**Kick-off: cargo aircraft for the harbour and offshore crews**

Our maintenance crews on ships and platforms lose days waiting for a boat to bring one spare part. We will build an uncrewed winged cargo aircraft that takes off and lands vertically, cruises on its wing, and releases its cargo from a hover with nobody near it. We need 40 a year for our own bases.

What it must do:

- Carry 13.6 kg, cargo and fuel together.
- Take our standard carton: 160 mm wide, 212 mm long and 150 mm high. Its lifting eye is 3 mm thick and 24 mm wide, with an 8 mm hole 23 mm above the lid.
- Fly 400 km without refuelling, at 90 km/h or more.
- Hover for three minutes a flight in all, with thrust for 1.4 times the load at every lifting point.
- Weigh no more than 55 kg at take-off, the limit of our operating permission.
- Span no more than 5.5 m, and come apart with hand tools into pieces under 2.4 m for the vans.
- Stand gusts of 2.5 g, and landings at twice its weight with a quarter of that sideways.
- Stand on deck gratings with 40 mm openings.
- Live in rain and salt air.

The ships allow heavy fuel aboard but no petrol. Our field chargers have SB175 plugs, and these stay.

This is a middle-priced machine. Cost counts, but an aircraft lost at sea costs more than a better part.

We are a machining and light fabrication shop. We have no composite lay-up room and nobody trained for one, and forty sets a year will not pay for hardened moulding tools.

The designer's answer:

**1. What sets the size**

I size for 55 kg, or 540 N. The load cases are a 2.5 g gust on the wing, a hover with thrust in reserve, and a landing with 270 N down and 67 N sideways on each of four legs.

**2. Two kinds of power**

With a lift-to-drag ratio of 10, drag is 54 N. Over 400 km that is 6 kWh of work. Batteries alone would need about 10 kWh after losses, or over 60 kg at 7 kg per 1.1 kWh. A 4 kW heavy-fuel twin needs about 4.6 kg of fuel (9.2 kWh at 0.5 kg/kWh), and the tank holds 7.4 litres. So the engine cruises and two 12-cell packs lift. A starter-generator tops the packs up.

Tilting rotors would save the drag of stopped ones, but every tilt joint would carry hover loads. I fix eight lift rotors and add a 500 mm pusher. Cruise needs 54 N × 29 m/s / 0.65 = 2.4 kW, and the engine gives 5 N m at 7,500 rpm, or 3.9 kW.

**3. Lift at four corners, ahead of balance**

Four single rotors would lose a whole corner with one motor. Coaxial pairs leave some lift there, on the same two booms. The booms stand 565 mm off centre, so the 650 mm discs clear the fuselage.

The wing puts the balance point about 70 mm ahead of the pods' middle, so the front pods carry 55%. Moving the pods forward would even this out, but would cut the gap between the rear discs and the pusher from about 75 to 40 mm. I keep the gap and size all eight motors for the front:

- A front pair lifts 148 N, which takes 2.0 kW ideally and about 3.1 kW in practice.
- At an estimated 4,540 rpm that is 3.3 N m a motor. The motors are rated 4.3 and peak at 6.5.

**4. A wing that fits the van**

Span is 4.8 m and area 1.11 m². At 55 kg it stalls near 23 m/s (lift coefficient 1.5), so it cruises at 29. A 4.0 m wing would stall at 25 m/s, too close. A 5.5 m wing would make each outer panel, with its joiner, almost exactly 2.4 m long.

Bought square carbon tubes telescope: a 34 mm centre spar, then 30, 25 and, in a bush, 15 mm. At 2.5 g the centre spar carries 633 N m at its mounting bolt. The drilled section has 2,090 mm³, giving about 300 MPa. Aluminium blocks inside let the bolts clamp without crushing the tube.

The skins are 1 mm formed ASA. On the outer wings, and above the centre spar, rigid foam keeps them from buckling. A laminate would be lighter, but we cannot lay one up.

**5. Booms, and landings that push sideways**

The booms are 45 × 1.5 mm 6061 tube. A rear pod's peak, taken as 270 N, bends one by 183 N m at the doubler's end: 85 MPa on 2,157 mm³. The receiver's 14 mm cable hole sees 133 N m, or 61 MPa, which its notch about trebles to 185; 6061-T6 yields at 276. The doubler lies under the cable slots and saddles.

A sideways landing puts 29 N m on each saddle. One screw in a 12 mm rib would have 6 mm of lever and see 4.8 kN. An arm to a collar 45 mm inboard cuts that to 0.64 kN.

Legs are 32 mm tube on 60 mm feet, which bridge the gratings.

**6. Cargo inside, hung from above**

A carton slung outside adds 0.024 m² × 515 Pa = 12 N of drag, nearly a quarter. So it rides in a bay with two belly doors.

- Its eye rises through a doubled roof and hangs on a 6 mm sliding pin above it, so the doors carry none of the load. Drawing the pin under 133 N needs about 80 N, with a friction of 0.3 at both eye and case; the actuator is rated 100.
- Flared cradles and guides lead the eye in and leave 1 mm on each side. The front guide's edge is plumb, since the deck leans 6°.
- Each door's crank stands at dead centre when shut, so a push on the door gives the servo no torque. A 10 m/s wind on an open door gives about 61 Pa × 0.029 m² × 0.08 m = 0.14 N m, and the servo is rated 1.2.

**7. Control surfaces**

An aileron of 1,060 × 50 mm needs about 27 N × 25 mm = 0.7 N m at 29 m/s, and the shorter ruddervators less. One type of sealed servo, rated 1.2 N m and peaking at 2.4, serves them, the throttle and the doors. Horn and servo arm are both 26 mm, so surface and servo turn alike. Each wing or tail servo comes out with its cover.

**8. Heat, fuel and heavy current**

- The firewall is 6 mm plywood under 0.4 mm stainless. Silicone grommets close its four ways.
- The cylinder ducts are cast aluminium, because the engine reaches 180 °C.
- The tank sits near the balance point, fills through the flank and vents under the belly.
- Each lift controller has its own 80 A fuse and its own pair of AWG10 leads. They run inside the wing, then twisted down the booms on foam spacers.
- The packs' SB175 sockets face the hatch, for the field chargers.

**Making**

- Shells and skins: vacuum-formed ASA over plugs. The fuselage splits at its widest line and has 3° of draft.
- Fairings, pods, doors, housings: sintered PA12, which needs no tools.
- Frames, decks, all ribs but the end ones: laser-cut birch plywood. The bay's main panels locate by tabs.
- Saddles, mounts, end ribs: 6061 milled in few set-ups.
- Ailerons and ruddervators: cedar, sawn to their bevels.
- Cooling ducts: investment-cast A356. Tank: rotomoulded HDPE.
- Bought: motors, controllers, rotors, engine, servos, packs, carbon tubes, sensors.

**Assembly and service**

1. Build the bay with doors, wing mounts, roof and firewall, and bond tray and bay into the belly.
2. Fit the power unit, fuel pump, bus bars and fuses.
3. Bolt on the centre wing; fit packs and avionics.
4. Screw on the saddles, then clamp up the finished booms.
5. Fit the bus guard, strap in the tank, and slide on the tail.
6. Plug in the outer wings, one bolt each, and close the plug covers.
7. Close the canopy; fit the rotors last.

For the van, only the outer wings come off.

**Check against the brief**

- 13.6 kg within 55 kg: **missed**. I budgeted 36.4 kg empty, for 50 kg at take-off. My sum of the pieces is 41.5 kg, plus 2.6 kg of wire, so full payload makes 57.7 kg. At 55 kg, 10.9 kg is left for cargo and fuel. I see no cheap way to shed 2.7 kg without a lay-up room, so this is a question for the buyer before release: would 10.9 kg do, which leaves 6.3 kg of cargo beside the fuel for 400 km, less whatever stronger packs add?
- Carton: met at the sizes given, with 1 mm on each side. A bulging one could jam, so the buyer must tell us its tolerance before release.
- Release from a hover: to be tested with full cartons. The pin's 80 N, of the actuator's 100, rests on the assumed friction.
- 400 km and 90 km/h: to be tested. The fuel figure rests on the assumed drag.
- Three minutes' hover: **missed** on paper, and the weakest point. Ideal power is 7 kW. If half the input is lost, the packs give 14 kW, or 315 A, for 4.8 minutes. That is over the packs' 260 A and the contactor's 300 A. A finer estimate, up to 40 A for each front controller and 32 A for each rear one, gives 288 A, still over the packs' limit. Before release, the packs, with their own fuses, and the contactor must give way to ones that carry 315 A for three minutes and the peak in the next line; they may well be heavier. The SB175 plugs stay, so they and the packs' leads must be checked for half that peak, 261 A. Measure the hover tethered first.
- Thrust reserve of 1.4: **missed** on current, and the thrust itself is to be tested. At the front, (5,800/4,540)² = 1.6 by speed, but 1.4 already draws about 66 A through each front lift fuse, and all eight controllers together draw 288 A × 1.4^1.5 = 477 A. Scaled up to the rougher 315 A, these become 73 A and 522 A. A 60 A fuse would be 13 A short, so the lift fuses are 80 A. The 522 A is twice what the packs carry. Before release, the AWG10 leads and their plugs must be checked for what such a fuse lets through: 80 A without end, and more for a while. The stronger packs and contactor aren't in the model yet: it still has the 260 A packs with their fuses and the 300 A contactor.
- Span: met, 4,812 mm over the tip lights.
- Pieces under 2.4 m: met. A panel is 2,036 mm, and the rest 2,072 mm with the rotors turned across.
- 2.5 g: to be proved by loading a wing.
- Landing: to be tested. A leg sees 67 N × 344 mm / 1,047 mm³ = 22 MPa, but boom twist, 2 × 67 N × 398 mm = 53 N m, relies on clamp friction and one pin. What each can hold must be worked out first.
- Gratings, heavy fuel, chargers: met, by 60 mm feet on 40 mm openings (57 mm across corners), a heavy-fuel engine and an SB175 socket on each pack.
- Rain and salt: to be tested. Switches and servos are sealed, controllers potted, most screws 316 stainless, and the belly drains.
- No lay-up, no hardened tools: met. All carbon parts are bought, and nothing we make is injection-moulded.
- Cost, and 40 a year: not costed or planned. A set's price and shop hours must be added up before release.

design.py (build123d, millimetres) builds the pieces and their assembly, and ends with product, the parts list, where each made piece names the folder of its shop programs. Part 1 of 5:

FILE: design.py
"""Hybrid VTOL cargo drone: four coaxial lift pods on two booms, a heavy-fuel pusher, an inverted V-tail and belly doors.

The nose points to -y and +x is the aircraft's left. Paired copies are numbered left, then right.
"""

import functools
import math

from build123d import *


BOND = 0.1  # glue line
PLY = 4
SIDES = (1, -1)
CLEAR = {2.2: 2.4, 3: 3.4, 4: 4.5, 5: 5.5, 6: 6.6}  # clearance holes, ISO 273 medium
PITCH, TAP_DRILL, TAP_RUN_OUT = {3: 0.5, 4: 0.7, 5: 0.8, 6: 1, 6.35: 0.706, 12: 1}, {3: 2.5, 4: 3.3, 5: 4.2, 6: 5}, 3
PIN_D, LEAD_IN = 4, 1
CARBON_DENSITY = 0.00155  # g/mm3

# Fuselage. Its shells and all inside them are drawn from the chine plane, which rises aft.
CHINE_Z, CHINE_TILT = 429, 6
HULL_AT = Pos(0, 0, CHINE_Z) * Rot(CHINE_TILT, 0, 0)
HULL_ROWS = [  # y, half width, crown, keel
    (-743, 0, 0, 0), (-728, 66, 15, 55), (-690, 112, 38, 103), (-630, 139, 72, 134), (-540, 161, 120, 158), (-420, 179, 172, 181),
    (-290, 189, 206, 201), (-150, 188, 207, 215), (0, 175, 171, 215), (110, 158, 126, 198), (210, 137, 76, 158), (310, 114, 20, 108)]
HULL_FULLNESS = {1: 2.9, -1: 3.9}  # superellipse powers above and below the chine
HULL_DRAFT, HULL_WALL, HULL_END = 3, 1.7, HULL_ROWS[-1][0]
HATCH_Y, HATCH_TILT, HATCH_RADII = -345, 17, (100, 120)
HATCH_SEAT = Pos(0, HATCH_Y, 160) * Rot(HATCH_TILT, 0, 0)
HATCH_LEDGE, HATCH_SCREW_Y, GASKET, HATCH_STOP = 9, 100, 3, (7, 2)  # the stop collars leave the foam squeezed by a third
WING_NOTCHES = [((203, -46), (194, 0), 58), ((194, 0), (180, 76), 46)]  # ends in plan, and height: spars and cables pass the canopy's rim
WING_NOTCH_D = 80
LUGS = {"nose": ((-760, -470), (-660, -500)), "side": ((-469, -94), (-330, -150)), "rear": ((122, 286), (205, 265))}  # y of each strip's ends and screws
LUG_HEIGHTS, LUG_WALL, LUG_SCREW_Z = (-12, 17), 1.5, 10
PANEL_X, RECESS_FLOOR, PANEL_PITCH = 166, 2.5, 25
RECESSES = {"switch": (-325, -62, 64), "filler": (-178, -56, 38)}  # y, z and diameter in the left flank
PANEL = {"Master switch": (-1, 1), "Ignition switch": (1, 1), "Arming switch": (-1, -1), "Live lamp": (1, -1)}  # fore or aft, low or high
VENT_SPOT, VENT_HOLE = (154, -90), 8  # the tank breathes through the bilge, ahead of and below the engine
DRAINS, DRAIN_D = [(0, -258), (0, 118), (134, -225), (-134, -225)], 5  # the lowest point of each compartment
LIMBER_R = 10  # a notch in each engine bearer's lowest corner lets the bilge outboard of it run to the rear drain

# Fuselage structure
NOSE_FRAME_Y, BAY_FRONT, BAY_REAR, FIREWALL_Y, FIREWALL, FIRE_SHIELD = -566.5, -246, 106, 300, 6, 0.4
KEEL_X, ROOF_Z, ROOF_FRONT = 126, -22, -325
KEEL_TAB = (-110, -70)
ROOF_ARM, ROOF_TAB = (107, 238), (90, 104)  # the arms' inner edge and where they widen; their tabs in the firewall
BEARER_X, BEARER_TABS, TRAY_TAB, TAB_PLAY = 58, ((-140, -100), (-102, -84)), (66, 90), 0.4
TRAY_Z, TRAY_FRONT, REAR_TRAY_Z, REAR_TRAY_END = -118, -632, -70, 240
SHELF_Z, SHELF_Y, SHELF_HALF = 18, (-556, -362), 126
POSTS = [(s * 116, y) for y in (-546, -372) for s in SIDES]

# Cargo doors and release
BAY_HALF, BAY_Y = 88, (-240, 100)
DOOR_X, DOOR_Z, DOOR_SWING = 108, -171, 90
DOOR_LEVER, DOOR_LEVER_ANGLE, DOOR_SERVO_Z, DOOR_DECK = 35, 135, -75, -192
DOOR_PIN = (DOOR_X + DOOR_LEVER * math.cos(math.radians(DOOR_LEVER_ANGLE)), DOOR_Z + DOOR_LEVER * math.sin(math.radians(DOOR_LEVER_ANGLE)))
GOOSENECK_R, GOOSENECK, DOOR_PLAY = 52, (13, 9), 0.4
DOOR_SENSOR_NOSE = 9.8  # from its flange; it faces the link's lower screw and nut when the door is shut
PIVOT_D, PIVOT_LENGTH, NUT_BODY, NUT_FLANGE = 6, 16, 7, 0.9  # ISO 7379 shoulder screw in a flanged M5 nut
RELEASE_Y, RELEASE_SCREWS, RELEASE_PIN, RELEASE_PIN_Z, RELEASE_STROKE, RELEASE_END = -24, [(16, -14), (-16, 14)], (6, 26), 10, 18, 34
BEAM, EYE_SLOT = (70, 9), (26, 12)
PARCEL, PARCEL_LIFT = (160, 212, 150), 1  # lifted against the beam, its eye is in line with the pin
PARCEL_Z = ROOF_Z - PLY - BEAM[1] - PARCEL_LIFT - PARCEL[2]
GUIDE, GUIDE_PLAY, CRADLE_Y = 6, 1, (-90, 42)
GUIDE_EDGE = [(0, PARCEL_Z + PARCEL[2] + PARCEL_LIFT), (0, -76), (12, -106)]  # off the carton's side, and z: a straight jaw and its flare

# Wing
WING_Z, CAMBER, SKIN = 457, 0.035, 1
FAIRING_X, JOINT_X, TIP_X, SEAM = 240, 575, 2400, 1.6
ROOT_FOIL, TIP_FOIL = (-105, 280, 0.18), (-58, 150, 0.15)  # leading edge, chord, thickness
FAIRING_ROWS = [(0, 0, 1.5), (26, 4, 3.5), (46, 7, 8), (63, 9.5, 16), (78, 11, 27), (100, 12, 40), (135, 13, 52)]  # inboard, skew, swell
FAIRING_WALL, CANOPY_PLAY = {1: 2.9, -1: 4.8}, 0.8
FAIRING_EDGE, FAIRING_TOE = 1, 0.8  # each half's square trailing edge, and the upper half's blunt rim on the canopy
SPAR_Z, SPARS = WING_Z + 6, [(-18, 34, 1.9), (85, 20, 1.5)]  # y, side and wall of the square tubes
SPAR_Y = SPARS[0][0]
OUTER_SPARS = {"joiner": (370, 1060, 30, 30, 2.4), "mid": (940, 1600, 25, 25, 1.5), "tip": (1500, 2330, 15, 15, 1.5)}  # from, to, wide, high, wall
RIB_X = (580.5, 1055.5, 2316)
WING_RIB, TIP_CAP, BUSH_END = 9, 3, 2
CORE_WALL, CORE_WEB, WING_WAY = 4, 6, (6, 11)  # foam under the skin and between channels; y and diameter of the cable way
LINER_Y, LINER_Z, NOSE_STRIPS = (-76, 96), SPAR_Z + 12, {"centre": 16, "tail": 8}
CENTRE_RIB_X, END_RIB_X, END_RIB, SADDLE_ARM = (244, 380), 565, 12, 45
WING_BOLT_X, JOINER_BOLT_X, WING_DOWEL = 135, 400, (114, WING_Z + 5)
WING_DOWEL_HOLE, JOINER_ACCESS, SPAR_PLAY, SPAR_RELIEF, SPAR_BLOCK = 6.1, 14, 0.2, 5, 14
WING_MOUNT, MOUNT_SCREWS = 14, [(-25, 380), (-5, 382), (62, 390), (82, 392)]
CABLE_WAYS = {"front": (-58, SPAR_Z), "rear": (34, SPAR_Z + 2)}  # y, z in the centre wing
PLUG_X, PLUG_COVER, PLUG_LEDGE = 459, ((-44, 44), (-84, 72)), (8, 4)  # the booms' plugs lie over a cover in the lower skin
PLUG_SCREWS = [(s * 39.5, y) for s in SIDES for y in (-50, 45)]
TIP_LIGHT = (14, WING_Z + 5)

# Control surfaces are drawn from the middle of their hinge line: X along it, Y aft.
FLAP_CHORD, HINGE_GAP, HINGE_D = 50, 2.5, 4
AILERON_X, AILERON_SPAN, AILERON_RISE, AILERON_THROW = 1780, 1060, 5, 20
AILERON_CUT = ((-AILERON_SPAN / 2 - HINGE_GAP, AILERON_SPAN / 2 + HINGE_GAP), (-HINGE_GAP, 80), 3)
AILERON_HINGES, TAIL_HINGES = (-480, -160, 160, 480), (-200, 200)
AILERON_SECTION = [(2.5, -4), (4, -9), (50, -6), (50, -4), (4, 8.5), (2.5, 4)]
RUDDERVATOR_SECTION = [(2.5, -4), (4, -8), (50, -1), (50, 1), (4, 8), (2.5, 4)]
SERVO_Y, SERVO_ARM, ARM_PLANE, ARM_THICK = -46, 26, 13.25, 2.5
SERVO_CASE, SERVO_WIDE, SERVO_LUGS = (-8, 27.5), 15, (-12, 31.5)  # 15 mm wing servo
SERVO_WINDOW = (SERVO_WIDE + 0.4, SERVO_CASE[1] - SERVO_CASE[0] + 0.4)
HORN_Y, HORN_D, LINK_HOLE, SERVO_WAY_Y = 15, 8, 3.1, -68
HINGE_HOLE, HINGE_DEPTH, HORN_HOLE = HINGE_D + 0.1, 20, HORN_D + 0.2
COVER_X, COVER_Y, COVER_R, COVER_LEDGE = (-54, 22), (-68, -8), 4, 9
COVER_SCREWS = [(x, y) for x in (-49, 17) for y in (-56, -24)]
SERVO_BAY_X, BAY_WALL, SERVO_POST = (-96, 27), 1, 6

# Booms, pods and legs
BOOM_X, BOOM_Z, BOOM_D, BOOM_WALL, BOOM_Y = END_RIB_X, 398, 45, 1.5, (-730, 1165)
CLAMP_BORE, CLAMP_HALF, CLAMP_SCREW_X, CLAMP_GAP, SADDLE = 45.04, 33, 28, 0.5, 16
SADDLE_SLOT, SADDLE_COUNTERBORE = END_RIB + 0.1, 11
LUG_Z, SADDLE_SEAT, ARM_SEAT, CAP_EAR = 30, 26, 18, 16  # from the boom's axis: the end rib's lugs, the seats of the saddle's two screws, the cap's ears
BOOM_SLOTS, BOOM_SLOT = (-66, 40), (20, 52)  # cable entries under the wing
DOUBLER_D, DOUBLER_WALL, DOUBLER_Y = 41.8, 1.9, (-140, 120)  # skimmed from 42 x 2 tube, bonded inside under the slots and saddles
SPACER_SQUEEZE = 1  # of the foam discs that carry the cables inside a boom
SPACERS = {"Loom spacer": (13, (-170, -330, 150, 470), 10), "Lead spacer": (5, (730,), 6)}  # bore, y of each, thickness
POD_Y = (-675, 796)
POD_ROWS = [(0, 80, 125, 52), (22, 80, 121, 52), (42, 79, 108, 51.5), (56, 77, 90, 50.5), (63, 73, 76, 47.5), (66, 67, 66, 42)]  # z, nose, tail, half width
POD_WALL, POD_FLANGE, POD_GAP, POD_SCREWS = 1.4, 2.8, 0.4, [(y, s * 34) for y in (-86, 121) for s in SIDES]
POD_MOUTH, POD_SLOT, POD_KEY_PLAY = 74, 6, 0.2
POD_TRIM_D, POD_TRIM_Y, POD_WINDOW_END = 46, 129, 100  # cuts across the tail, which leave blunt rims where the boom and the leads pass its slanting wall
POD_VENTS = [(-61, 16), (-44, 27), (44, 25), (62, 25), (72, 24), (82, 20), (92, 16), (102, 12)]  # y and outer end of each slot, either side of the collars
MOUNT_TOP, MOUNT_PLATE, MOUNT_SADDLE_Y, MOUNT_SADDLE, MOUNT_HOLE = 28, 4, 46, 10, 28
MOTOR_D, MOTOR_HIGH, MOTOR_PCD, MOTOR_LEAD_X = 90, 47, 50, 39
# The wing sets the balance point, ahead of the pods' middle: stator and pitch are sized for the front pods, which lift more.
STATOR_D, STACK, MOTOR_FLANGE, AIR_GAP, BELL_SHOULDER = 81, 22, 4, 1, (3, 2.5)
STACK_TOP = MOTOR_FLANGE + 3 + STACK
STATOR_HIGH = STACK_TOP + 2
ROTOR_PITCH = 300
ROTOR_D, ROTOR_HUB, ROTOR_PCD, HUB_WASHER = 650, 9, 23, 2
ROTOR_ANGLES = [48, -33, -28, 64, -36, 50, 69, 76]  # upper, lower: left front, right front, left rear, right rear
BLADE_ROWS = [(0.03, 0.036, 0.3), (0.1, 0.046, 0.24), (0.2, 0.078, 0.13), (0.33, 0.098, 0.1), (0.5, 0.09, 0.09), (0.7, 0.068, 0.09), (0.88, 0.046, 0.09), (1, 0.02, 0.12)]  # radius, chord, thickness, as shares
ESC_Y, ESC, ESC_X, ESC_SCREWS = (-480, 648), (15, 72, 35), 25.5, [(-31, -14), (31, 14)]
ESC_PORT, PORT_FLANGE, LEAD_SLOT = (16, 40), (18, 44), 22
LEG_Y, LEG_D, LEG_WALL, LEG_TOP = (-258, 394), 32, 1.5, 368
SOCKET_LONG, SOCKET_SCREW_Y, SPIGOT, LEG_BOLT_DROP = 68, 25, 24, 12
SOCKET_SEAT, SOCKET_RECESS, SPIGOT_BORE = BOOM_D + 0.2, (11, BOOM_D / 2 + 1), 20
FOOT_D, FOOT, FOOT_PLUG, FOOT_BORE, SOLE = 60, 6, 14, 22, 4
GNSS_Y, GNSS_TOP, GNSS_FLOOR, GNSS_SCREW_Z, GNSS_WAY, GNSS_PLAN = 305, 86, 30, 25, 14, (36, 56, 22)

# Tail
TAIL_Y, TAIL_CHORD, TAIL_THICK, TAIL_SLOPE, TAIL_THROW = 1128, 172, 0.155, 32, 25
TAIL_FOIL = (FLAP_CHORD - TAIL_CHORD, TAIL_CHORD, TAIL_THICK)
TAIL_HINGE_Y = TAIL_Y + TAIL_CHORD - FLAP_CHORD
TAIL_REACH = BOOM_X / math.cos(math.radians(TAIL_SLOPE)) / 2  # from a panel's middle to the boom or the apex
APEX_Z = BOOM_Z + BOOM_X * math.tan(math.radians(TAIL_SLOPE))
TAIL_HALF, TAIL_SPAR_Y, TAIL_SPAR_D, TAIL_SPAR_HALF, TAIL_BOLT_X = 285, -85, 16, 306, 296
TAIL_RIB_X, TAIL_DOWEL_Y, TAIL_WAY_Y, TAIL_SPAR_WALL = (-283, -145, 145, 283), -22, -55, 1
STUB = TAIL_REACH - TAIL_HALF - 0.4
ELBOW_FRONT, ELBOW_R, ELBOW_SCREW_Y, AERIAL_Y = 1098, 28, (1112, 1148), 1172
ELBOW_BOLT_Y, ELBOW_BOLT_SEAT = 1122, 26
TAIL_CAMERA_Y = 1102

# Engine
THRUST_Z, PUSHER_Y, PUSHER_D, PUSHER_PITCH, PUSHER_HUB, PUSHER_PCD, PUSHER_ANGLE = 392, 552, 500, 400, 18, 29, 22
BOBBINS, BOBBIN = [(s * 42, z) for z in (-18, 38) for s in SIDES], (20, 25)
ENGINE_PLATE, ENGINE_PCD = 4, 50
ENGINE_Y = FIREWALL_Y + BOBBIN[1] + ENGINE_PLATE
CYLINDER_Y, CYLINDER_X, DUCT_SCREW_Z, SPARK_CAP = 402, 118, 22, (17, 148)
DUCT_X, DUCT_WALL, DUCT_BOSS, DUCT_SEAT = (74, 166), 1.8, 12, 1.6
FINS, FIN_GAP, BAFFLE, BAFFLE_EAR, BAFFLE_SCREWS = 62, 1.5, 1, 5, [(-8, s * 53) for s in SIDES]
DUCT_INLET, DUCT_OUTLET = ((84, 150), (-70, -10), (-16, 16), 10, Axis.Y), ((60, 135), (10, 70), (-26, 26), 10, Axis.Y)
INTAKE_Z, THROTTLE_Y, THROTTLE_X, THROTTLE_THROW = 458, 402, 22, 80
AIR_BOX_Y, AIR_BOX, COLLAR_SCREW, COLLAR_EAR = 474, (56, 29), (-20, -60), 5.5
BRACKET, BRACKET_SCREW_X = 4, (48, 59)
FIREWALL_WAYS = {"engine": (82, 404), "fuel": (-62, INTAKE_Z), "generator": (-22, 452), "throttle": (82, 452)}
FIREWALL_HOLE, SEALS = 12, {"Lead seal": (5, ("engine", "throttle")), "Hose seal": (7, ("fuel", "generator"))}  # bore, and the ways that each closes

# Fuel, supply and avionics
TANK_HALF, TANK_TOP, TANK_WALL, TANK_R = 100, 172, 3, 9
TANK_SIDE = [(-135, ROOF_Z), (-45, ROOF_Z), (-45, 57), (140, 57), (140, 88), (50, 133), (-58, TANK_TOP), (-240, TANK_TOP), (-240, 76), (-135, 64)]
TANK_PORTS = {"filler": ((TANK_HALF, -140, 140), (1, 0, 0), 16), "vent": ((0, -90, TANK_TOP), (0, 0, 1), 10), "feed": ((-55, -45, -4), (0, 1, 0), 10)}
GROMMET_WALL, GROMMET_LIP, GROMMET_SQUEEZE = 2, 1.5, 0.4
BARB, BARB_HEIGHT, COUPLING_BARB = 14, 7.5, (20, 0, -10)  # a barb's length; its height on an elbow; its end on the coupling
PUMP_PORT, INJECTOR = (36, 18), (-28, 362)  # y and z on the pump; x and y
TANK_STRAP_Y, BATTERY_STRAP_Y, STRAP = (-110, -70), (-520, -395), (20, 1.5)
BATTERY, BATTERY_X, BATTERY_Y = (95, 200, 100), 53.5, -462
BATTERY_SOCKET = (0, 117, 86)  # it faces the hatch, clear of the shelf; the ground charger plugs into it too
CAMERA_Y, CAMERA_D, PITOT_Y, LIDAR_Y = -591, 74, -445, -305
CAMERA_HOLE = CAMERA_D + 2
BELLY_OPENINGS = {"cargo bay": (sum(BAY_Y) / 2, 2 * BAY_HALF, BAY_Y[1] - BAY_Y[0], 4), "pitot mast": (PITOT_Y, 20, 40, 6), "lidar": (LIDAR_Y, 42, 30, 6)}  # y, wide, long, corner
BAR_Z, BAR, BAR_SCREW, BAR_POST = 12, (20, 3), 6, 15
FEED_Y, PLUS_Y, MINUS_Y = -295, -259, -234
LIFT_FUSE_X, LIFT_FUSE_PITCH, LIFT_FUSE_Y = 11, 30, (-163, -180, -197, -214)  # MIDI fuses: the front pod's two, then the rear pod's
PACK_LUG_X, POD_LUG_X, TAP_X, GROUND_X = {"feed": 56, "minus": 90}, (54, 72), 34, 28
BARS = {  # z of the underside, and the holes
    "feed": (BAR_Z, [(0, FEED_Y)] + [(s * x, FEED_Y) for s in SIDES for x in (TAP_X, PACK_LUG_X["feed"])]),
    "plus": (BAR_Z, [(0, PLUS_Y)] + [(s * LIFT_FUSE_X, y) for s in SIDES for y in LIFT_FUSE_Y]),
    "minus": (-6, [(s * x, MINUS_Y) for s in SIDES for x in (GROUND_X, *POD_LUG_X, PACK_LUG_X["minus"])])}
FUSE_TONGUE, FUSE_END = 1, (0, 22, 5)
FUSES = {  # amps; x, y and turn of the fuse at the root of each thin lead
    "Supply fuse": (7.5, [(0, FEED_Y, 180)]), "Tap fuse": (5, [(TAP_X, FEED_Y, 145), (0, PLUS_Y, 225)]), "Charge fuse": (15, [(-TAP_X, FEED_Y, 0)])}
CARRIER_SCREWS = [(s * 76, y) for y in (-292, -170) for s in SIDES]
GUARD_Z, GUARD, GUARD_POSTS = 32, 1.5, [(s * x, y) for x, y in ((70, -272), (96, -212)) for s in SIDES]
CASE_Y, CASE, CASE_FLOOR, CASE_WALL, LID = -488, (280, 100, 21), 2, 2, 1.5
CASE_SCREWS = [(s * (CASE[0] / 2 - 5), t * (CASE[1] / 2 - 5)) for s in SIDES for t in SIDES]
DAMPERS, DAMPER = [(s * 95, t * 20) for s in SIDES for t in SIDES], (12, 14)
BOARD_Z, BOARD_THICK, BOARD_HOLE_EDGE = 7, 1.6, 4
BOARDS = {"flight": (-71, 116, 92), "power": (59, 140, 92)}  # x of the middle, wide, long
LID_WINDOWS = [(x, s * 36, wide, 17) for x, wide in ((-71, 102), (21, 40)) for s in SIDES]
UNITS = {  # cased units on two lugs: middle of the underside, size
    "Vision computer": ((-56, -398, SHELF_Z), (84, 60, 32)), "Radio": ((56, -398, SHELF_Z), (84, 60, 20)),
    "Engine controller": ((66, 185, REAR_TRAY_Z), (56, 90, 24)), "Generator regulator": ((-66, 185, REAR_TRAY_Z), (56, 90, 30)),
    "Fuel pump": ((0, 200, REAR_TRAY_Z), (34, 60, 28)), "Backup pack": ((-75, -325, TRAY_Z), (76, 42, 38)),
    "Contactor": ((0, -277, ROOF_Z), (44, 60, BAR_Z - ROOF_Z - 2))}
UNIT_LUG, LUG_THICK = 6, 2
COOLERS = {"Vision computer": (30, 5, 76, 90), "Generator regulator": (40, 7, 58, 0)}  # the fan's frame; the number, length and turn of the grooves that it blows through
FAN_HIGH, FAN_BLADES, GROOVE, GROOVE_PITCH = 10, 7, (3, 8), 5
STUB_AERIALS, SMA = {"Vision computer": (-32, 22), "Radio": (32, 22)}, (6.35, 6)  # on each unit's top; the 1/4-36 thread and its length
SENSOR_SCREWS = {"Chin camera": [(-22, CAMERA_Y), (22, CAMERA_Y)], "Pitot probe": [(0, PITOT_Y - 12), (0, PITOT_Y + 12)], "Lidar": [(-14, LIDAR_Y), (14, LIDAR_Y)]}
SIDE_WAY = (136, -82)  # x, z of the cable way outside each keel
SENSOR_WAY, DOOR_WAY_Y, TRAY_WAY = (-52, -582), -286, 14
TIE_MOUNT, TRUNK_X = 5, 116


# Features and forms that several pieces share

def rod(d, start, end, mode=Mode.ADD):
    way = Vector(end) - Vector(start)
    add(Solid.make_cylinder(d / 2, way.length, Plane(start, z_dir=way)), mode=mode)


def bore(d, start, end):
    rod(d, start, end, Mode.SUBTRACT)


def brick(xs, ys, zs, corner=0, along=Axis.Z):
    """A box between these limits, its edges along one axis rounded."""
    spans = [sorted(pair) for pair in (xs, ys, zs)]
    box = Solid.make_box(*(b - a for a, b in spans), Plane(tuple(a for a, b in spans)))
    return box.fillet(corner, box.edges().filter_by(along)) if corner else box


def pad(*sizes):
    add(brick(*sizes))


def pocket(*sizes):
    add(brick(*sizes), mode=Mode.SUBTRACT)


def about(middle, size):
    return middle - size / 2, middle + size / 2


def polar(radius, angle):
    return radius * math.cos(math.radians(angle)), radius * math.sin(math.radians(angle))


def bolt_circle(d):
    return [polar(d / 2, 45 + 90 * k) for k in range(4)]


def across(y):
    """A sketch plane across the fuselage, with X to the left and Y up; it faces forward."""
    return Plane.XZ.offset(-y)


def rim(side):
    """The plane at which an upper (1) or lower (-1) shell is trimmed; it faces the shell."""
    return Plane((0, 0, side * BOND), z_dir=(0, 0, side))


def turned(points, axis=Axis.Z, mode=Mode.ADD):
    """Revolves a profile of (radius, height) about Z or Y."""
    corners = [(r, 0, h) if axis == Axis.Z else (r, h, 0) for r, h in points]
    revolve(Face(Wire.make_polygon(corners)), axis, mode=mode)


def curve(points, ends=None):
    return Edge.make_spline([Vector(p) for p in points], ends, parameters=list(range(len(points))), scale=False)


def lines(*points):
    return [Edge.make_line(a, b) for a, b in zip(points, points[1:]) if (Vector(a) - Vector(b)).length > 1e-6]


@functools.cache
def hull(side, inset=0, skirt=0, flare=0):
    """The fuselage above (1) or below (-1) the chine, inset from its skin. It runs on past the tail's trim line, and a skirt past the chine."""
    nose, power, sections = HULL_ROWS[0][0], HULL_FULLNESS[side], []
    sizes = Edge.make_spline([row[1:] for row in HULL_ROWS], parameters=[math.sqrt(row[0] - nose) for row in HULL_ROWS]).geom_adaptor()
    for k in range(28):
        root = 0.8 + (math.sqrt(HULL_END + 25 - nose) - 0.8) * math.sin(1.3 * k / 27) / math.sin(1.3)
        size, slope = Vector(sizes.Value(root)), Vector(sizes.DN(root, 1)) / (2 * root)
        ahead = slope.X / math.hypot(1, slope.X)
        wide, crown, keel = (v + inset * (m * ahead - math.hypot(1, m)) for v, m in zip(size, slope))
        y, high = nose + root ** 2 + inset * ahead, crown if side > 0 else keel
        lean, arch = high * math.tan(math.radians(HULL_DRAFT)), []
        for step in range(19):
            u, v = polar(1, step * 10)
            scale = (abs(u) ** power + abs(v) ** power) ** (-1 / power)
            arch.append(Vector((wide - lean * v * scale) * u * scale, y, side * high * v * scale))
        ends = [Vector(-lean, 0, way * side * high) * math.radians(10) for way in SIDES]
        hem = [Vector(way * (wide + flare), y, -side * skirt) for way in (-1, 1)]
        sections.append(Wire([curve(arch, ends), *lines(arch[-1], *hem, arch[0])]))
    return Solid.make_loft(sections)


def hull_room(side, inset=HULL_WALL):
    return hull(side, inset, 3)


def hull_section(plane, limits, sides=(-1,)):
    """The inside of the fuselage on a plane, within a box, for a panel that is bonded to the shell."""
    cut = Face.make_rect(3000, 3000, plane) & limits
    faces = [face for side in sides for face in (cut & hull(side, HULL_WALL + BOND)).faces()]
    return faces[0].fuse(*faces[1:]).clean() if faces[1:] else faces[0]


def foil_side(foil, side, swell, camber):
    """Points (y, z) on the upper (1) or lower (-1) side of a NACA four-digit section, swell outside the skin's inner face."""
    front, chord, thick = foil[0] + SKIN, foil[1] - 2 * SKIN, foil[2]

    def at(root):
        u = root * root
        half = 5 * thick * (0.2969 * root - 0.126 * u - 0.3516 * u ** 2 + 0.2843 * u ** 3 - 0.1036 * u ** 4)
        return Vector(front + chord * u, chord * (4 * camber * u * (1 - u) + side * half))

    points = []
    for root in (k / 20 for k in range(21)):
        way = (at(root + 1e-4) - at(root - 1e-4)).normalized()
        points.append(at(root) + Vector(-way.Y, way.X) * side * swell)
    if swell < 0:
        points[-1] = at(1) + Vector(swell / thick, 0)
    return [(p.X, p.Y) for p in points]


def foil_edges(foil, x, side, swell, camber):
    """One side of a section; outside the skin's inner face it ends in a square trailing edge."""
    points = [Vector(x, y, z) for y, z in foil_side(foil, side, swell, camber)]
    if swell <= 0:
        return [curve(points)]
    tail, way = foil[0] + foil[1] - SKIN + swell, points[-1] - points[-2]
    points[-1] += way * (tail - points[-1].Y) / way.Y
    return [curve(points), *lines(points[-1], (x, tail, 0))]


def foil_wire(foil, x, swell, camber=CAMBER):
    return Wire([edge for side in SIDES for edge in foil_edges(foil, x, side, swell, camber)])


def skin_face(foil, x, side, camber=CAMBER):
    """The section of one skin; upper and lower skin butt in a glue line on the chord plane."""
    front, rear = foil[0], foil[0] + foil[1]
    butts = lines((x, front, 0), (x, front + SKIN, 0)) + lines((x, rear - SKIN, 0), (x, rear, 0))
    return Face(Wire([*foil_edges(foil, x, side, SKIN, camber), *foil_edges(foil, x, side, 0, camber), *butts])).split(rim(side))


def wing_foil(x):
    """The outer panel is ruled: its chord and its depth both taper evenly."""
    share = max(x - JOINT_X, 0) / (TIP_X - JOINT_X)
    ends = [(front, chord, thick * (chord - 2 * SKIN)) for front, chord, thick in (ROOT_FOIL, TIP_FOIL)]
    front, chord, depth = (a + (b - a) * share for a, b in zip(*ends))
    return front, chord, depth / (chord - 2 * SKIN)


def wing_section(x, swell=-BOND):
    return Face(foil_wire(wing_foil(x), 0, swell)).translate((0, 0, WING_Z))


def hinge_y(x):
    return sum(wing_foil(x)[:2]) - FLAP_CHORD


HINGE_SWEEP = math.degrees(math.atan2(hinge_y(TIP_X) - hinge_y(JOINT_X), TIP_X - JOINT_X))
AILERON_AT = Pos(AILERON_X, hinge_y(AILERON_X), WING_Z + AILERON_RISE) * Rot(0, 0, HINGE_SWEEP)
TAIL_AT = Pos(BOOM_X / 2, TAIL_HINGE_Y, (BOOM_Z + APEX_Z) / 2) * Rot(0, TAIL_SLOPE, 0)


@functools.cache
def panel_core(swell):
    """The left outer wing as a solid, seen from its aileron's hinge."""
    wing = Solid.make_loft([foil_wire(wing_foil(x), x, swell) for x in (JOINT_X, TIP_X)], True)
    return AILERON_AT.inverse() * Pos(0, 0, WING_Z) * wing


def tail_core(swell, xs=(-TAIL_HALF, TAIL_HALF)):
    return Solid.extrude(Face(foil_wire(TAIL_FOIL, xs[0], swell, 0)), (xs[1] - xs[0], 0, 0))


def centre_core(swell, xs=(-70, 70)):
    return Solid.extrude(Face(foil_wire(ROOT_FOIL, xs[0], swell)), (xs[1] - xs[0], 0, 0))


def other_hand(piece):
    with BuildPart() as mirrored:
        add(piece)
        mirror(about=Plane.YZ, mode=Mode.REPLACE)
    return mirrored.part


def facing(at, way, across=None):
    """A place whose Z points this way."""
    return Plane(origin=at, x_dir=across, z_dir=way).location


def hull_seat(side, start, way):
    """The tangent plane where a line from inside leaves the fuselage."""
    point, normal = max(hull(side).find_intersection_points(Axis(start, way)), key=lambda hit: hit[0].dot(Vector(way)))
    return Plane(point, z_dir=normal)


@functools.cache
def lug_screws(lug):
    """Where a lug's screws bear on the canopy's left flank."""
    return [hull_seat(1, (0, y, LUG_SCREW_Z), (1, 0, 0)) for y in LUGS[lug][1]]


def vent_seat():
    return hull_seat(-1, (*VENT_SPOT, -10), (0, 0, -1))


def panel_spot(name):
    y, z, d = RECESSES["switch"]
    return y + PANEL[name][0] * PANEL_PITCH / 2, z + PANEL[name][1] * PANEL_PITCH / 2


def unit_lugs(name):
    (x, y, z), size = UNITS[name]
    return [(x + s * (size[0] / 2 + UNIT_LUG), y) for s in SIDES]


# Fuselage shells

def make_belly():
    with BuildPart() as belly:
        add(hull(-1))
        split(bisect_by=across(HULL_END))
        add(hull_room(-1), mode=Mode.SUBTRACT)
        split(bisect_by=rim(-1))
        with BuildSketch(Plane.XY.offset(-100)):
            for y, *sizes in BELLY_OPENINGS.values():
                with Locations((0, y)):
                    RectangleRounded(*sizes)
            with Locations((0, CAMERA_Y)):
                Circle(CAMERA_HOLE / 2)
        extrude(amount=-130, mode=Mode.SUBTRACT)
        for y, z, d in RECESSES.values():
            bore(d, (PANEL_X, y, z), (200, y, z))
        for x, y in DRAINS:
            bore(DRAIN_D, (x, y, -150), (x, y, -230))
        add(Solid.make_cylinder(VENT_HOLE / 2 + BOND, 8, vent_seat().offset(-5)), mode=Mode.SUBTRACT)
    return belly.part


def make_canopy():
    with BuildPart() as canopy:
        add(hull(1))
        split(bisect_by=across(HULL_END))
        add(hull_room(1), mode=Mode.SUBTRACT)
        split(bisect_by=rim(1))
        with BuildSketch(Plane(HATCH_SEAT)):
            Ellipse(*HATCH_RADII)
        extrude(amount=60, mode=Mode.SUBTRACT)
        for front, rear, high in WING_NOTCHES:
            with BuildSketch():
                SlotCenterPoint((Vector(front) + Vector(rear)) / 2, rear, WING_NOTCH_D)
                mirror(about=Plane.YZ)
            extrude(amount=high, both=True, mode=Mode.SUBTRACT)
        holes = [Solid.make_cylinder(CLEAR[3] / 2, 8, seat.offset(-5)) for lug in LUGS for seat in lug_screws(lug)]
        add(holes + [hole.mirror(Plane.YZ) for hole in holes], mode=Mode.SUBTRACT)
    return canopy.part


def hatch_oval(grow):
    return Face(Wire.make_ellipse(*(r + grow for r in HATCH_RADII)))


def hatch_ledge(grow):
    """The hatch's seat, with an ear for each screw."""
    ears = [Pos(0, s * (HATCH_SCREW_Y + 4)) * Face(Wire.make_circle(12)) for s in SIDES]
    return hatch_oval(grow) - hatch_oval(-HATCH_LEDGE).cut(*ears)


def make_hatch_frame():
    with BuildPart() as frame:
        with BuildSketch(Plane(HATCH_SEAT)):
            add(hatch_oval(3))
            add(hatch_oval(0.2), mode=Mode.SUBTRACT)
        extrude(amount=50)
        add(hull_room(1, HULL_WALL + BOND), mode=Mode.INTERSECT)
        extrude(HATCH_SEAT * hatch_ledge(3), amount=-2)
        with BuildSketch(Plane(HATCH_SEAT)):
            with GridLocations(0, 2 * HATCH_SCREW_Y, 1, 2):
                Circle(5)
        extrude(amount=-7)
        with Locations(*(HATCH_SEAT * Pos(0, s * HATCH_SCREW_Y) for s in SIDES)):
            Hole(2, 5.5)
    return frame.part


def make_hatch_gasket():
    with BuildPart() as gasket:
        extrude(hatch_ledge(-0.5), amount=GASKET)
        with GridLocations(0, 2 * HATCH_SCREW_Y, 1, 2):
            Hole(HATCH_STOP[0] / 2 + 0.2)
    return gasket.part


def make_hatch():
    seat = Plane(HATCH_SEAT).offset(HATCH_STOP[1])
    with BuildPart() as room:
        with BuildSketch(seat):
            add(hatch_oval(-3.5))
            with GridLocations(0, 2 * HATCH_SCREW_Y, 1, 2):
                Circle(5.5, mode=Mode.SUBTRACT)
        extrude(amount=60)
        add(hull_room(1), mode=Mode.INTERSECT)
    with BuildPart() as hatch:
        extrude(seat * hatch_oval(-0.8), amount=60)
        add(hull(1), mode=Mode.INTERSECT)
        add(room.part, mode=Mode.SUBTRACT)
        with BuildSketch(seat):
            with GridLocations(0, 2 * HATCH_SCREW_Y, 1, 2):
                Circle(HATCH_STOP[0] / 2)
        extrude(amount=-HATCH_STOP[1])
        with Locations(*(seat.location * Pos(0, s * HATCH_SCREW_Y, 42) for s in SIDES)):
            CounterBoreHole(CLEAR[3] / 2, 3.3, 40, 46)
    return hatch.part


@functools.cache
def canopy_lug(name):
    """A strip bonded inside the belly's rim. It stands up behind the seam, against rain and ram air, and takes the canopy's screws"""
    with BuildPart() as lug:
        for side in SIDES:
            patch = brick((0.3, 200), LUGS[name][0], LUG_HEIGHTS)
            add((patch & hull(side, HULL_WALL + BOND)) - hull_room(side, HULL_WALL + BOND + LUG_WALL))
        for seat in lug_screws(name):
            add(Solid.make_cylinder(4.5, 6, seat.offset(-8.4)))
            add(Solid.make_cylinder(2, 12, seat.offset(-12)), mode=Mode.SUBTRACT)
    return lug.part


def make_side_lug_left():
    return canopy_lug("side")


def make_side_lug_right():
    return other_hand(make_side_lug_left())


def make_rear_lug_left():
    return canopy_lug("rear")


def make_rear_lug_right():
    return other_hand(make_rear_lug_left())


def make_nose_lug_left():
    return canopy_lug("nose")


def make_nose_lug_right():
    return other_hand(make_nose_lug_left())


def root_blend(side, inset):
    """One side of the wing's section, swelling as it nears the fuselage's flank."""
    sections = []
    for inboard, skew, swell in FAIRING_ROWS:
        swell, tail = max(swell - inset, -SKIN), sum(ROOT_FOIL[:2]) - SKIN
        points = [Vector(0, y, z) for y, z in foil_side(ROOT_FOIL, side, swell, CAMBER)]
        points[-1] = Vector(0, tail + swell / 4 - 4, side * (0.7 * swell + 0.6))
        edge = Vector(0, tail + swell, 0)
        points.append(edge if inset else edge + Vector(0, 0, side * FAIRING_EDGE))
        base = [p - Vector(0, 0, side * inset) for p in (edge, points[0])]
        outline = Wire([Edge.make_spline(points), *lines(points[-1], *base, points[0])])
        sections.append(Pos(FAIRING_X - inboard - inset * ((inboard > 100) - (inboard == 0)), 0, WING_Z + side * 0.1) * Rot(0, 0, skew) * outline)
    return Solid.make_loft(sections)


def fairing_toe():
    """The upper half's outline from the side: the line on which its skin stands a rim's thickness off the canopy."""
    blend = root_blend(1, 0) - HULL_AT * hull(1, -BOND - FAIRING_TOE, 70)
    toe = blend.edges().sort_by(Axis.Z)[-1]
    points = [Vector(0, p.Y, p.Z) for p in toe.positions([k / 60 for k in range(61)])]
    base = [Vector(0, p.Y, WING_Z - 1) for p in (points[-1], points[0])]
    return Face(Wire([Edge.make_spline(points), *lines(points[-1], *base, points[0])]))


@functools.cache
def root_fairing(side):
    """The upper half lifts off with the canopy; the lower stays on the belly."""
    with BuildPart() as fairing:
        add(root_blend(side, 0))
        add(root_blend(side, FAIRING_WALL[side]), mode=Mode.SUBTRACT)
        add(HULL_AT * hull(side, -BOND, 70), mode=Mode.SUBTRACT)
        if side < 0:
            add(HULL_AT * hull(1, -CANOPY_PLAY, 2 * CANOPY_PLAY), mode=Mode.SUBTRACT)
        else:
            extrude(fairing_toe(), amount=JOINT_X, dir=(1, 0, 0), mode=Mode.INTERSECT)
    return fairing.part


def make_upper_fairing_left():
    return root_fairing(1)


def make_upper_fairing_right():
    return other_hand(root_fairing(1))


def make_lower_fairing_left():
    return root_fairing(-1)


def make_lower_fairing_right():
    return other_hand(root_fairing(-1))


# Wing and tail skins, drawn from their chord plane

CENTRE_SKIN_X, PANEL_SKIN_X = (FAIRING_X + SEAM, JOINT_X - SEAM / 2), (JOINT_X + SEAM / 2, TIP_X - TIP_CAP)
BOOM_NOTCH = ((511, JOINT_X + 20), (-86, 103), 8)  # lugs and cables leave the lower skin


def make_centre_upper_skin():
    with BuildPart() as skin:
        extrude(skin_face(ROOT_FOIL, 0, 1), amount=(CENTRE_SKIN_X[1] - CENTRE_SKIN_X[0]) / 2, both=True)
    return skin.part


def make_centre_lower_skin_left():
    with BuildPart() as skin:
        extrude(skin_face(ROOT_FOIL, CENTRE_SKIN_X[0], -1), amount=CENTRE_SKIN_X[1] - CENTRE_SKIN_X[0], dir=(1, 0, 0))
        pocket(*BOOM_NOTCH[:2], (-40, 0), BOOM_NOTCH[2])
        add(Pos(PLUG_X) * brick(*PLUG_COVER, (-40, 0), COVER_R), mode=Mode.SUBTRACT)
        bore(JOINER_ACCESS, (JOINER_BOLT_X, SPAR_Y, 0), (JOINER_BOLT_X, SPAR_Y, -40))
    return skin.part


def make_centre_lower_skin_right():
    return other_hand(make_centre_lower_skin_left())


def panel_skin(side):
    hinge = Pos(0, 0, -WING_Z) * AILERON_AT
    with BuildPart() as skin:
        loft([skin_face(wing_foil(x), x, side) for x in PANEL_SKIN_X], ruled=True)
        add(hinge * brick(*AILERON_CUT[:2], (-40, 40), AILERON_CUT[2]), mode=Mode.SUBTRACT)
        if side < 0:
            add(hinge * brick(COVER_X, COVER_Y, (-40, 0), COVER_R), mode=Mode.SUBTRACT)
    return skin.part


def make_wing_upper_skin_left():
    return panel_skin(1)


def make_wing_upper_skin_right():
    return other_hand(panel_skin(1))


def make_wing_lower_skin_left():
    return panel_skin(-1)


def make_wing_lower_skin_right():
    return other_hand(panel_skin(-1))


def make_tip_cap_left():
    with BuildPart() as cap:
        extrude(wing_section(TIP_X, SKIN), amount=TIP_CAP - BOND, dir=(-1, 0, 0))
        add(Solid.extrude(wing_section(TIP_X), (-TIP_CAP - 10, 0, 0)) & brick((-20, -1), (-100, 70), (400, 500)))
        for ys in ((-40, 2), (26, 44)):
            pocket((-20, -TIP_CAP), ys, about(TIP_LIGHT[1] + 0.5, 9), 3, Axis.X)
        bore(10.2, (-20, *TIP_LIGHT), (1, *TIP_LIGHT))
    return cap.part


def make_tip_cap_right():
    return other_hand(make_tip_cap_left())


def tail_skin(side):
    with BuildPart() as skin:
        extrude(skin_face(TAIL_FOIL, 0, side, 0), amount=TAIL_HALF, both=True)
        split(bisect_by=Plane.XZ.offset(HINGE_GAP))
        if side < 0:
            pocket(COVER_X, COVER_Y, (-40, 0), COVER_R)
    return skin.part


def make_tail_upper_skin():
    return tail_skin(1)


def make_tail_lower_skin():
    return tail_skin(-1)


def flap(section, span, hinges):
    with BuildPart() as surface:
        with BuildSketch(Plane.YZ):
            Polygon(*section, align=None)
        extrude(amount=span / 2, both=True)
        with Locations(*(facing((x, HINGE_GAP, 0), (0, -1, 0)) for x in hinges)):
            Hole(HINGE_HOLE / 2, HINGE_DEPTH)
        with Locations((0, HORN_Y, 20)):
            Hole(HORN_HOLE / 2)
    return surface.part


def make_aileron():
    return flap(AILERON_SECTION, AILERON_SPAN, AILERON_HINGES)


def make_ruddervator():
    return flap(RUDDERVATOR_SECTION, 2 * TAIL_HALF - 4, TAIL_HINGES)


# Tail joints, drawn from the hinge line's end

def tail_stub(at, way):
    """Adds a panel's root, which leaves the joint along X (1) or against it (-1)."""
    add(at * tail_core(SKIN, sorted((0, way * STUB))))


def tail_sockets(at, way):
    """Cuts the stub's spar socket, cross bolt, dowel hole and cable way."""
    def spot(x, y, z=0):
        return (at * Pos(way * x, y, z)).position
    bolt = TAIL_REACH - TAIL_BOLT_X
    bore(TAIL_SPAR_D + 0.2, spot(TAIL_REACH - TAIL_SPAR_HALF - 0.5, TAIL_SPAR_Y), spot(60, TAIL_SPAR_Y))
    bore(4.2, spot(STUB - 12, TAIL_DOWEL_Y), spot(60, TAIL_DOWEL_Y))
    bore(CLEAR[3], spot(bolt, TAIL_SPAR_Y, -20), spot(bolt, TAIL_SPAR_Y, 20))
    for s in SIDES:
        bore(9 if s < 0 else 6.6, spot(bolt, TAIL_SPAR_Y, s * 11), spot(bolt, TAIL_SPAR_Y, s * 20))
    add(at * brick((-way * 4, way * 60), about(TAIL_WAY_Y + 2, 36), (-8, 8), 5, Axis.X), mode=Mode.SUBTRACT)


def elbow(aerial):
    front, stop = ELBOW_FRONT - TAIL_HINGE_Y, BOOM_Y[1] - TAIL_HINGE_Y
    seat = BOOM_D / 2 + 0.05
    with BuildPart() as joint:
        with BuildSketch():
            with BuildLine():
                Polyline((ELBOW_R, 10), (ELBOW_R, front + 14))
                TangentArc((ELBOW_R, front + 14), (seat + 2, front), tangent=(0, -1))
                Polyline((seat + 2, front), (0, front), (0, 54))
                EllipticalCenterArc((0, 10), ELBOW_R, 44, start_angle=0, arc_size=90)
            make_face()
        revolve(axis=Axis.Y)
        tail_stub(Rot(0, TAIL_SLOPE, 0), -1)
        pad((-7, 7), (front + 5, stop - 8), (-38, -20), 5, Axis.X)  # clamp ears
        if aerial:
            rod(14, (0, AERIAL_Y - TAIL_HINGE_Y, 0), (0, AERIAL_Y - TAIL_HINGE_Y, ELBOW_R + 4))
        turned([(0, front), (seat + 0.8, front), (seat, front + 0.8), (seat, stop), (19, stop), (19, stop + 24), (26, stop + 31), (26, 12), (21, 33), (10, 48), (0, 50)], Axis.Y, Mode.SUBTRACT)
        tail_sockets(Rot(0, TAIL_SLOPE, 0), -1)
        pocket((-0.75, 0.75), (front, stop - 3), (-40, 0))
        for y in ELBOW_SCREW_Y:
            bore(CLEAR[4], (-10, y - TAIL_HINGE_Y, -32), (10, y - TAIL_HINGE_Y, -32))
        with Locations(*(facing((s * 34, ELBOW_BOLT_Y - TAIL_HINGE_Y, 0), (s, 0, 0)) for s in SIDES)):  # a bolt through the boom
            CounterBoreHole(CLEAR[4] / 2, 5, 34 - ELBOW_BOLT_SEAT, 20)
        if aerial:
            bore(6.5, (0, AERIAL_Y - TAIL_HINGE_Y, 0), (0, AERIAL_Y - TAIL_HINGE_Y, 40))  # SMA bulkhead
    return joint.part


def make_elbow_left():
    return elbow(True)


def make_elbow_right():
    return other_hand(elbow(False))

def make_apex():
    nose = TAIL_CAMERA_Y - TAIL_HINGE_Y
    with BuildPart() as apex:
        with BuildSketch():
            with BuildLine():
                Spline((10, nose), (15, nose + 30), (17, -85), (15, -25), (9, 25), (3, 54))
                Polyline((3, 54), (0, 54), (0, nose), (10, nose))
            make_face()
        revolve(axis=Axis.Y)
        for s in SIDES:
            tail_stub(Rot(0, s * TAIL_SLOPE, 0), s)
        for s in SIDES:
            tail_sockets(Rot(0, s * TAIL_SLOPE, 0), s)
        bore(14.2, (0, nose, 0), (0, nose + 14, 0))
        bore(11, (0, nose, 0), (0, TAIL_WAY_Y, 0))
    return apex.part


# Fairings on the booms, drawn from the boom's axis

def teardrop(z, nose, tail, half):
    """Points on one side of a streamlined plan, from nose to tail."""
    front = [(half * v, -nose * u, z) for u, v in (polar(1, a) for a in range(0, 90, 15))]
    return front + [(half * abs(u) ** 1.25, tail * v, z) for u, v in (polar(1, a) for a in range(0, 91, 15))]


def pod_body(inset):
    sections = []
    for z, *plan in [(-z, *plan) for z, *plan in POD_ROWS[:0:-1]] + POD_ROWS:
        points = teardrop(z * (1 - inset / POD_ROWS[-1][0]), *(size - inset for size in plan))
        back = [(-inset, y, z) for x, y, z in (points[-1], points[0])]
        sections.append(Wire([curve(points), *lines(points[-1], *back, points[0])]))
    return Solid.make_loft(sections)


def pod_half(front):
    """Two like halves are screwed together at nose and tail, and grip the boom in two collars; keys on the motor mount's flats stop them rolling.

    Each motor's bell is a fan: it draws air in at the mouth and drives it out through the slots.
    """
    top, nose, way = POD_ROWS[-1][0], POD_ROWS[0][1], 1 if front else -1
    with BuildPart() as pod:
        add(pod_body(0))
        pad((0, POD_FLANGE), (-nose - 13, -50), (3 - top, top - 3), 14, Axis.X)
        for y, z in POD_SCREWS[2:]:
            pad((0, POD_FLANGE), (y - 22, y + 6), about(z, 12), 5, Axis.X)
        collars = [brick((-5, 27), about(s * (MOUNT_SADDLE_Y + 7), 3), (-70, 70)) for s in SIDES]
        keys = [brick((CLAMP_HALF + POD_KEY_PLAY - POD_GAP / 2, 60), about(s * (MOUNT_SADDLE_Y - 1.5), 4), (t * 14, t * (MOUNT_TOP - 1))) for s in SIDES for t in SIDES]
        add(pod_body(POD_WALL).cut(*collars, *keys), mode=Mode.SUBTRACT)
        with BuildSketch():
            Circle(POD_MOUTH / 2)
            for y, reach in POD_VENTS:
                with Locations(((reach + 4) / 2, y)):
                    RectangleRounded(reach - 4, POD_SLOT, 2)
        extrude(amount=80, both=True, mode=Mode.SUBTRACT)
        bore(CLAMP_BORE, (-POD_GAP / 2, -58 if front else -150, 0), (-POD_GAP / 2, 150, 0))
        bore(POD_TRIM_D, (0, POD_TRIM_Y, 0), (60, POD_TRIM_Y, 0))
        pocket((27.5, 60), (way * 40, way * 150), about(0, LEAD_SLOT), 6, Axis.Y)
        if front:
            pocket((24, 60), (60, POD_WINDOW_END), about(0, LEAD_SLOT), 6, Axis.X)
        with Locations(*(facing((POD_FLANGE, y, z), (1, 0, 0)) for y, z in POD_SCREWS)):
            Hole(CLEAR[3] / 2, 4)
    return pod.part


def make_front_pod_half():
    return pod_half(True)


def make_rear_pod_half():
    return pod_half(False)


def make_controller_sleeve():
    """Carries a speed controller on each flat, behind a rounded nose."""
    end = ESC[1] / 2 + 1
    with BuildPart() as sleeve:
        for y, wide, high, corner in ((end, 84, 56, 22), (end + 10, 81, 56, 23), (end + 20, 68, 53, 24), (end + 28, 50, 49, 24)):
            with BuildSketch(Plane.XZ.offset(y)):
                RectangleRounded(wide, high, corner)
        loft()
        pad((-ESC_X, ESC_X), (-end, end), (-26, 26), 9, Axis.Y)
        bore(BOOM_D + 2 * BOND, (0, -80, 0), (0, 80, 0))
        pocket((-30, 30), about(0, PORT_FLANGE[1]), about(0, PORT_FLANGE[0]), 8, Axis.X)
        for s in SIDES:
            pocket((s * 27.5, s * 50), (-80, -end), about(0, LEAD_SLOT), 4, Axis.Y)
            for y, z in ESC_SCREWS:
                bore(1.7, (s * 19.5, y, s * z), (s * 30, y, s * z))
    return sleeve.part


def receiver_plan(z, inset):
    side = teardrop(z, *(size - inset for size in GNSS_PLAN))
    return Face(Wire([curve(side), curve([(-x, y, z) for x, y, z in side])]))


def make_receiver_bracket():
    with BuildPart() as bracket:
        extrude(receiver_plan(14, 2.1), amount=GNSS_FLOOR - 14, dir=(0, 0, 1))
        bore(BOOM_D + 2 * BOND, (0, -80, 0), (0, 80, 0))
        round_tube(GNSS_WAY - 0.4, 1.5, (0, 0, BOOM_D / 2 - 4), (0, 0, GNSS_FLOOR))  # bushes the cable's hole
        for s in SIDES:
            bore(1.7, (s * 12, 0, GNSS_SCREW_Z), (s * 30, 0, GNSS_SCREW_Z))
    return bracket.part


def make_receiver_housing():
    with BuildPart() as housing:
        extrude(receiver_plan(12, 0), amount=GNSS_TOP - 18, dir=(0, 0, 1))
        loft([receiver_plan(GNSS_TOP - drop, inset) for drop, inset in ((6, 0), (2, 1.6), (0, 6))])
        extrude(receiver_plan(0, 1.8), amount=GNSS_TOP - 3, dir=(0, 0, 1), mode=Mode.SUBTRACT)
        bore(BOOM_D + 2 * BOND, (0, -80, 0), (0, 80, 0))
        bore(CLEAR[2.2], (-30, 0, GNSS_SCREW_Z), (30, 0, GNSS_SCREW_Z))
    return housing.part


def propeller(diameter, pitch, hub, pcd, hole):
    """Two blades on a hub that stands on z = 0; it pulls toward +Z when it turns anticlockwise."""
    sections = []
    for radius, chord, thick in BLADE_ROWS:
        r, c = radius * diameter / 2, chord * diameter
        twist = min(math.degrees(math.atan2(pitch, math.tau * r)), 110 * radius)
        arcs = [Edge.make_three_point_arc((0, -0.42 * c, 0), (0, 0, (0.02 + s * thick / 2) * c), (0, 0.58 * c, 0)) for s in SIDES]
        sections.append(Pos(r, 0, hub / 2) * Rot(-twist, 0, 0) * Wire(arcs))
    blade = Solid.make_loft(sections)
    with BuildPart() as rotor:
        rod(pcd + 15, (0, 0, 0), (0, 0, hub))
        with PolarLocations(0, 2):
            add(blade.mirror(Plane.XZ))
        with Locations((0, 0, hub)):
            Hole(5)
            with Locations(*bolt_circle(pcd)):
                Hole(hole / 2)
    return rotor.part


@functools.cache
def make_rotor_ccw():
    return propeller(ROTOR_D, ROTOR_PITCH, ROTOR_HUB, ROTOR_PCD, CLEAR[3])


def make_rotor_cw():
    return other_hand(make_rotor_ccw())


def make_pusher():
    return propeller(PUSHER_D, PUSHER_PITCH, PUSHER_HUB, PUSHER_PCD, CLEAR[4])


# Engine fairings

def duct_body(inset):
    box = brick((0, DUCT_X[1] - inset), about(0, 104 - 2 * inset), about(0, 96 - 2 * inset))
    return box.fillet(30 - inset, box.edges())


def make_cooling_duct():
    """Screwed to a cylinder's head: air enters at the front, and a partition leaves it no way aft but through the fins. Drawn from the cylinder's axis."""
    with BuildPart() as duct:
        add(duct_body(0))
        add(duct_body(DUCT_WALL), mode=Mode.SUBTRACT)
        split(bisect_by=Plane.YZ.offset(DUCT_X[0]))
        pocket(*DUCT_OUTLET)
        pocket(*DUCT_INLET)
        for s in SIDES:
            rod(DUCT_BOSS, (CYLINDER_X, 0, s * DUCT_SCREW_Z), (DUCT_X[1] - DUCT_WALL, 0, s * DUCT_SCREW_Z))
            fillet(duct.edges(Select.NEW), 0.8)
            with Locations(facing((170, 0, s * DUCT_SCREW_Z), (1, 0, 0))):
                CounterBoreHole(CLEAR[4] / 2, 4.3, 170 - CYLINDER_X - DUCT_SEAT, 60)
            fillet(duct.edges().sort_by_distance((CYLINDER_X + DUCT_SEAT, 4, s * DUCT_SCREW_Z))[0], 0.6)
        with BuildPart():  # the partition
            add(duct_body(DUCT_WALL / 2) & brick(DUCT_X, about(0, DUCT_WALL), (-60, 60)))
            pocket((0, CYLINDER_X + FIN_GAP), (-9, 9), about(0, FINS + 2 * FIN_GAP))
            pocket((0, SPARK_CAP[1] + FIN_GAP), (-9, 9), about(0, SPARK_CAP[0] + 2 * FIN_GAP))
            for s in SIDES:
                bore(DUCT_BOSS - 2, (0, 0, s * DUCT_SCREW_Z), (170, 0, s * DUCT_SCREW_Z))
        fillet([root for root in duct.edges().filter_by(GeomType.LINE, reverse=True) if all(abs(abs((root @ t).Y) - DUCT_WALL / 2) < 0.001 for t in (0, 0.5, 1))], 0.6)
        for y, z in BAFFLE_SCREWS:
            pad((DUCT_X[0], DUCT_X[0] + BAFFLE_EAR), about(y, 9), about(z, 12), 1, Axis.X)
            bore(3, (DUCT_X[0], y, z), (DUCT_X[0] + BAFFLE_EAR, y, z))
    return duct.part


def make_duct_baffle():
    """Closes the duct's inboard side ahead of the partition, round the fins"""
    with BuildPart() as baffle:
        add(duct_body(0) & brick((DUCT_X[0] - BAFFLE, DUCT_X[0]), (-60, 4), (-60, 60)))
        for y, z in BAFFLE_SCREWS:
            pad((DUCT_X[0] - BAFFLE, DUCT_X[0]), about(y, 9), about(z, 12), 1, Axis.X)
            bore(CLEAR[3], (0, y, z), (DUCT_X[0], y, z))
        pocket((0, 100), about(0, FINS + 2 * FIN_GAP), about(0, FINS + 2 * FIN_GAP), 12, Axis.X)
    return baffle.part


def make_air_box():
    """A plenum whose slit collar clamps the throttle body's mouth; it breathes through slots underneath."""
    with BuildPart() as box:
        rod(31, (0, -AIR_BOX[0] - 8, 0), (0, -30, 0))
        for inset, mode in ((0, Mode.ADD), (1.8, Mode.SUBTRACT)):
            with BuildSketch(Plane.XZ):
                Ellipse(*(size - inset for size in AIR_BOX))
                split(bisect_by=Plane.YZ)
            revolve(axis=Axis.Z, mode=mode)
        pad((COLLAR_SCREW[0] - 4.5, -12), about(COLLAR_SCREW[1], 8), (-COLLAR_EAR, COLLAR_EAR), 2)
        pocket((-30, 0), (-70, -AIR_BOX[0] + 3), (-0.6, 0.6))
        bore(CLEAR[3], (*COLLAR_SCREW, -10), (*COLLAR_SCREW, 10))
        bore(26.1, (0, -70, 0), (0, -AIR_BOX[0] + 4, 0))
        bore(22, (0, -70, 0), (0, -20, 0))
        for x in range(-24, 25, 8):
            pocket(about(x, 4), (-18, 18), (-40, -10), 1.5)
    return box.part


# Fuselage structure

INSERT_HOLE = 4.1


def bay_frame(y, front):
    with BuildPart() as frame:
        outline = hull_section(across(y - PLY if front else y + PLY), brick((-200, 200), (-800, 400), (-300, ROOF_Z - PLY)))
        extrude(outline, amount=PLY, dir=(0, 1 if front else -1, 0))
        with BuildSketch(across(y)):
            with Locations((KEEL_X, sum(KEEL_TAB) / 2)):
                Rectangle(PLY + TAB_PLAY, KEEL_TAB[1] - KEEL_TAB[0] + TAB_PLAY)
            with Locations((DOOR_X, DOOR_Z)):
                Circle(NUT_BODY / 2 + 0.05)
            with Locations(SIDE_WAY):
                Circle(6.5)
            if front:
                with Locations(DOOR_PIN):
                    Circle(2.55)
                with Locations((DOOR_PIN[0] - sum(SERVO_CASE) / 2, DOOR_SERVO_Z)):
                    Rectangle(*SERVO_WINDOW[::-1])
                with Locations(*((DOOR_PIN[0] - lug, DOOR_SERVO_Z) for lug in SERVO_LUGS)):
                    Circle(INSERT_HOLE / 2)
            else:
                for xs, zs in ((TRAY_TAB, (REAR_TRAY_Z - PLY, REAR_TRAY_Z)), (about(BEARER_X, PLY), BEARER_TABS[0])):
                    with Locations((sum(xs) / 2, sum(zs) / 2)):
                        Rectangle(xs[1] - xs[0] + TAB_PLAY, zs[1] - zs[0] + TAB_PLAY)
            mirror(about=Plane.YZ)
        extrude(amount=PLY, both=True, mode=Mode.SUBTRACT)
    return frame.part


def make_front_frame():
    return bay_frame(BAY_FRONT, True)


def make_rear_frame():
    return bay_frame(BAY_REAR, False)


def make_nose_frame():
    with BuildPart() as frame:
        extrude(hull_section(across(NOSE_FRAME_Y), brick((-200, 200), (-800, 400), (TRAY_Z, -4))), amount=PLY, dir=(0, 1, 0))
        with BuildSketch(across(NOSE_FRAME_Y)):
            with Locations(*((s * 64, -60) for s in SIDES)):
                RectangleRounded(100, 70, 20)
            with Locations(*((s * 160, LUG_HEIGHTS[0] + 9) for s in SIDES)):
                Rectangle(30, 20)
        extrude(amount=-PLY, mode=Mode.SUBTRACT)
    return frame.part


def upright_section(y):
    return HULL_AT * hull_section(Plane(HULL_AT.inverse() * across(y).location), brick((-200, 200), (0, 400), (-300, 300)), SIDES)


def firewall_y(z, depth=0):
    """Where a deck at this height meets the firewall, so far behind its front face."""
    tilt = math.radians(CHINE_TILT)
    return (FIREWALL_Y - FIREWALL + depth + z * math.sin(tilt)) / math.cos(tilt)


def make_firewall():
    """Tabs of the roof, the rear tray and two bearers tie it to the keels; an epoxy fillet closes its edge against the belly."""
    tabs = [(ROOF_TAB, (ROOF_Z - PLY, ROOF_Z)), (TRAY_TAB, (REAR_TRAY_Z - PLY, REAR_TRAY_Z)), (about(BEARER_X, PLY), BEARER_TABS[1])]
    with BuildPart() as firewall:
        extrude(upright_section(FIREWALL_Y), amount=FIREWALL, dir=(0, -1, 0))
        with BuildSketch(across(FIREWALL_Y)):
            with Locations(*((x, THRUST_Z + z) for x, z in BOBBINS)):
                Circle(CLEAR[6] / 2)
            with Locations(*FIREWALL_WAYS.values()):
                Circle(FIREWALL_HOLE / 2)
            for xs, zs in tabs:
                low, high = (spot(HULL_AT, 0, firewall_y(z, depth), z).Z for z, depth in zip(zs, (0, FIREWALL)))
                with Locations(*((s * sum(xs) / 2, (low + high) / 2) for s in SIDES)):
                    Rectangle(xs[1] - xs[0] + TAB_PLAY, high - low + TAB_PLAY)
        extrude(amount=FIREWALL, mode=Mode.SUBTRACT)
    return firewall.part
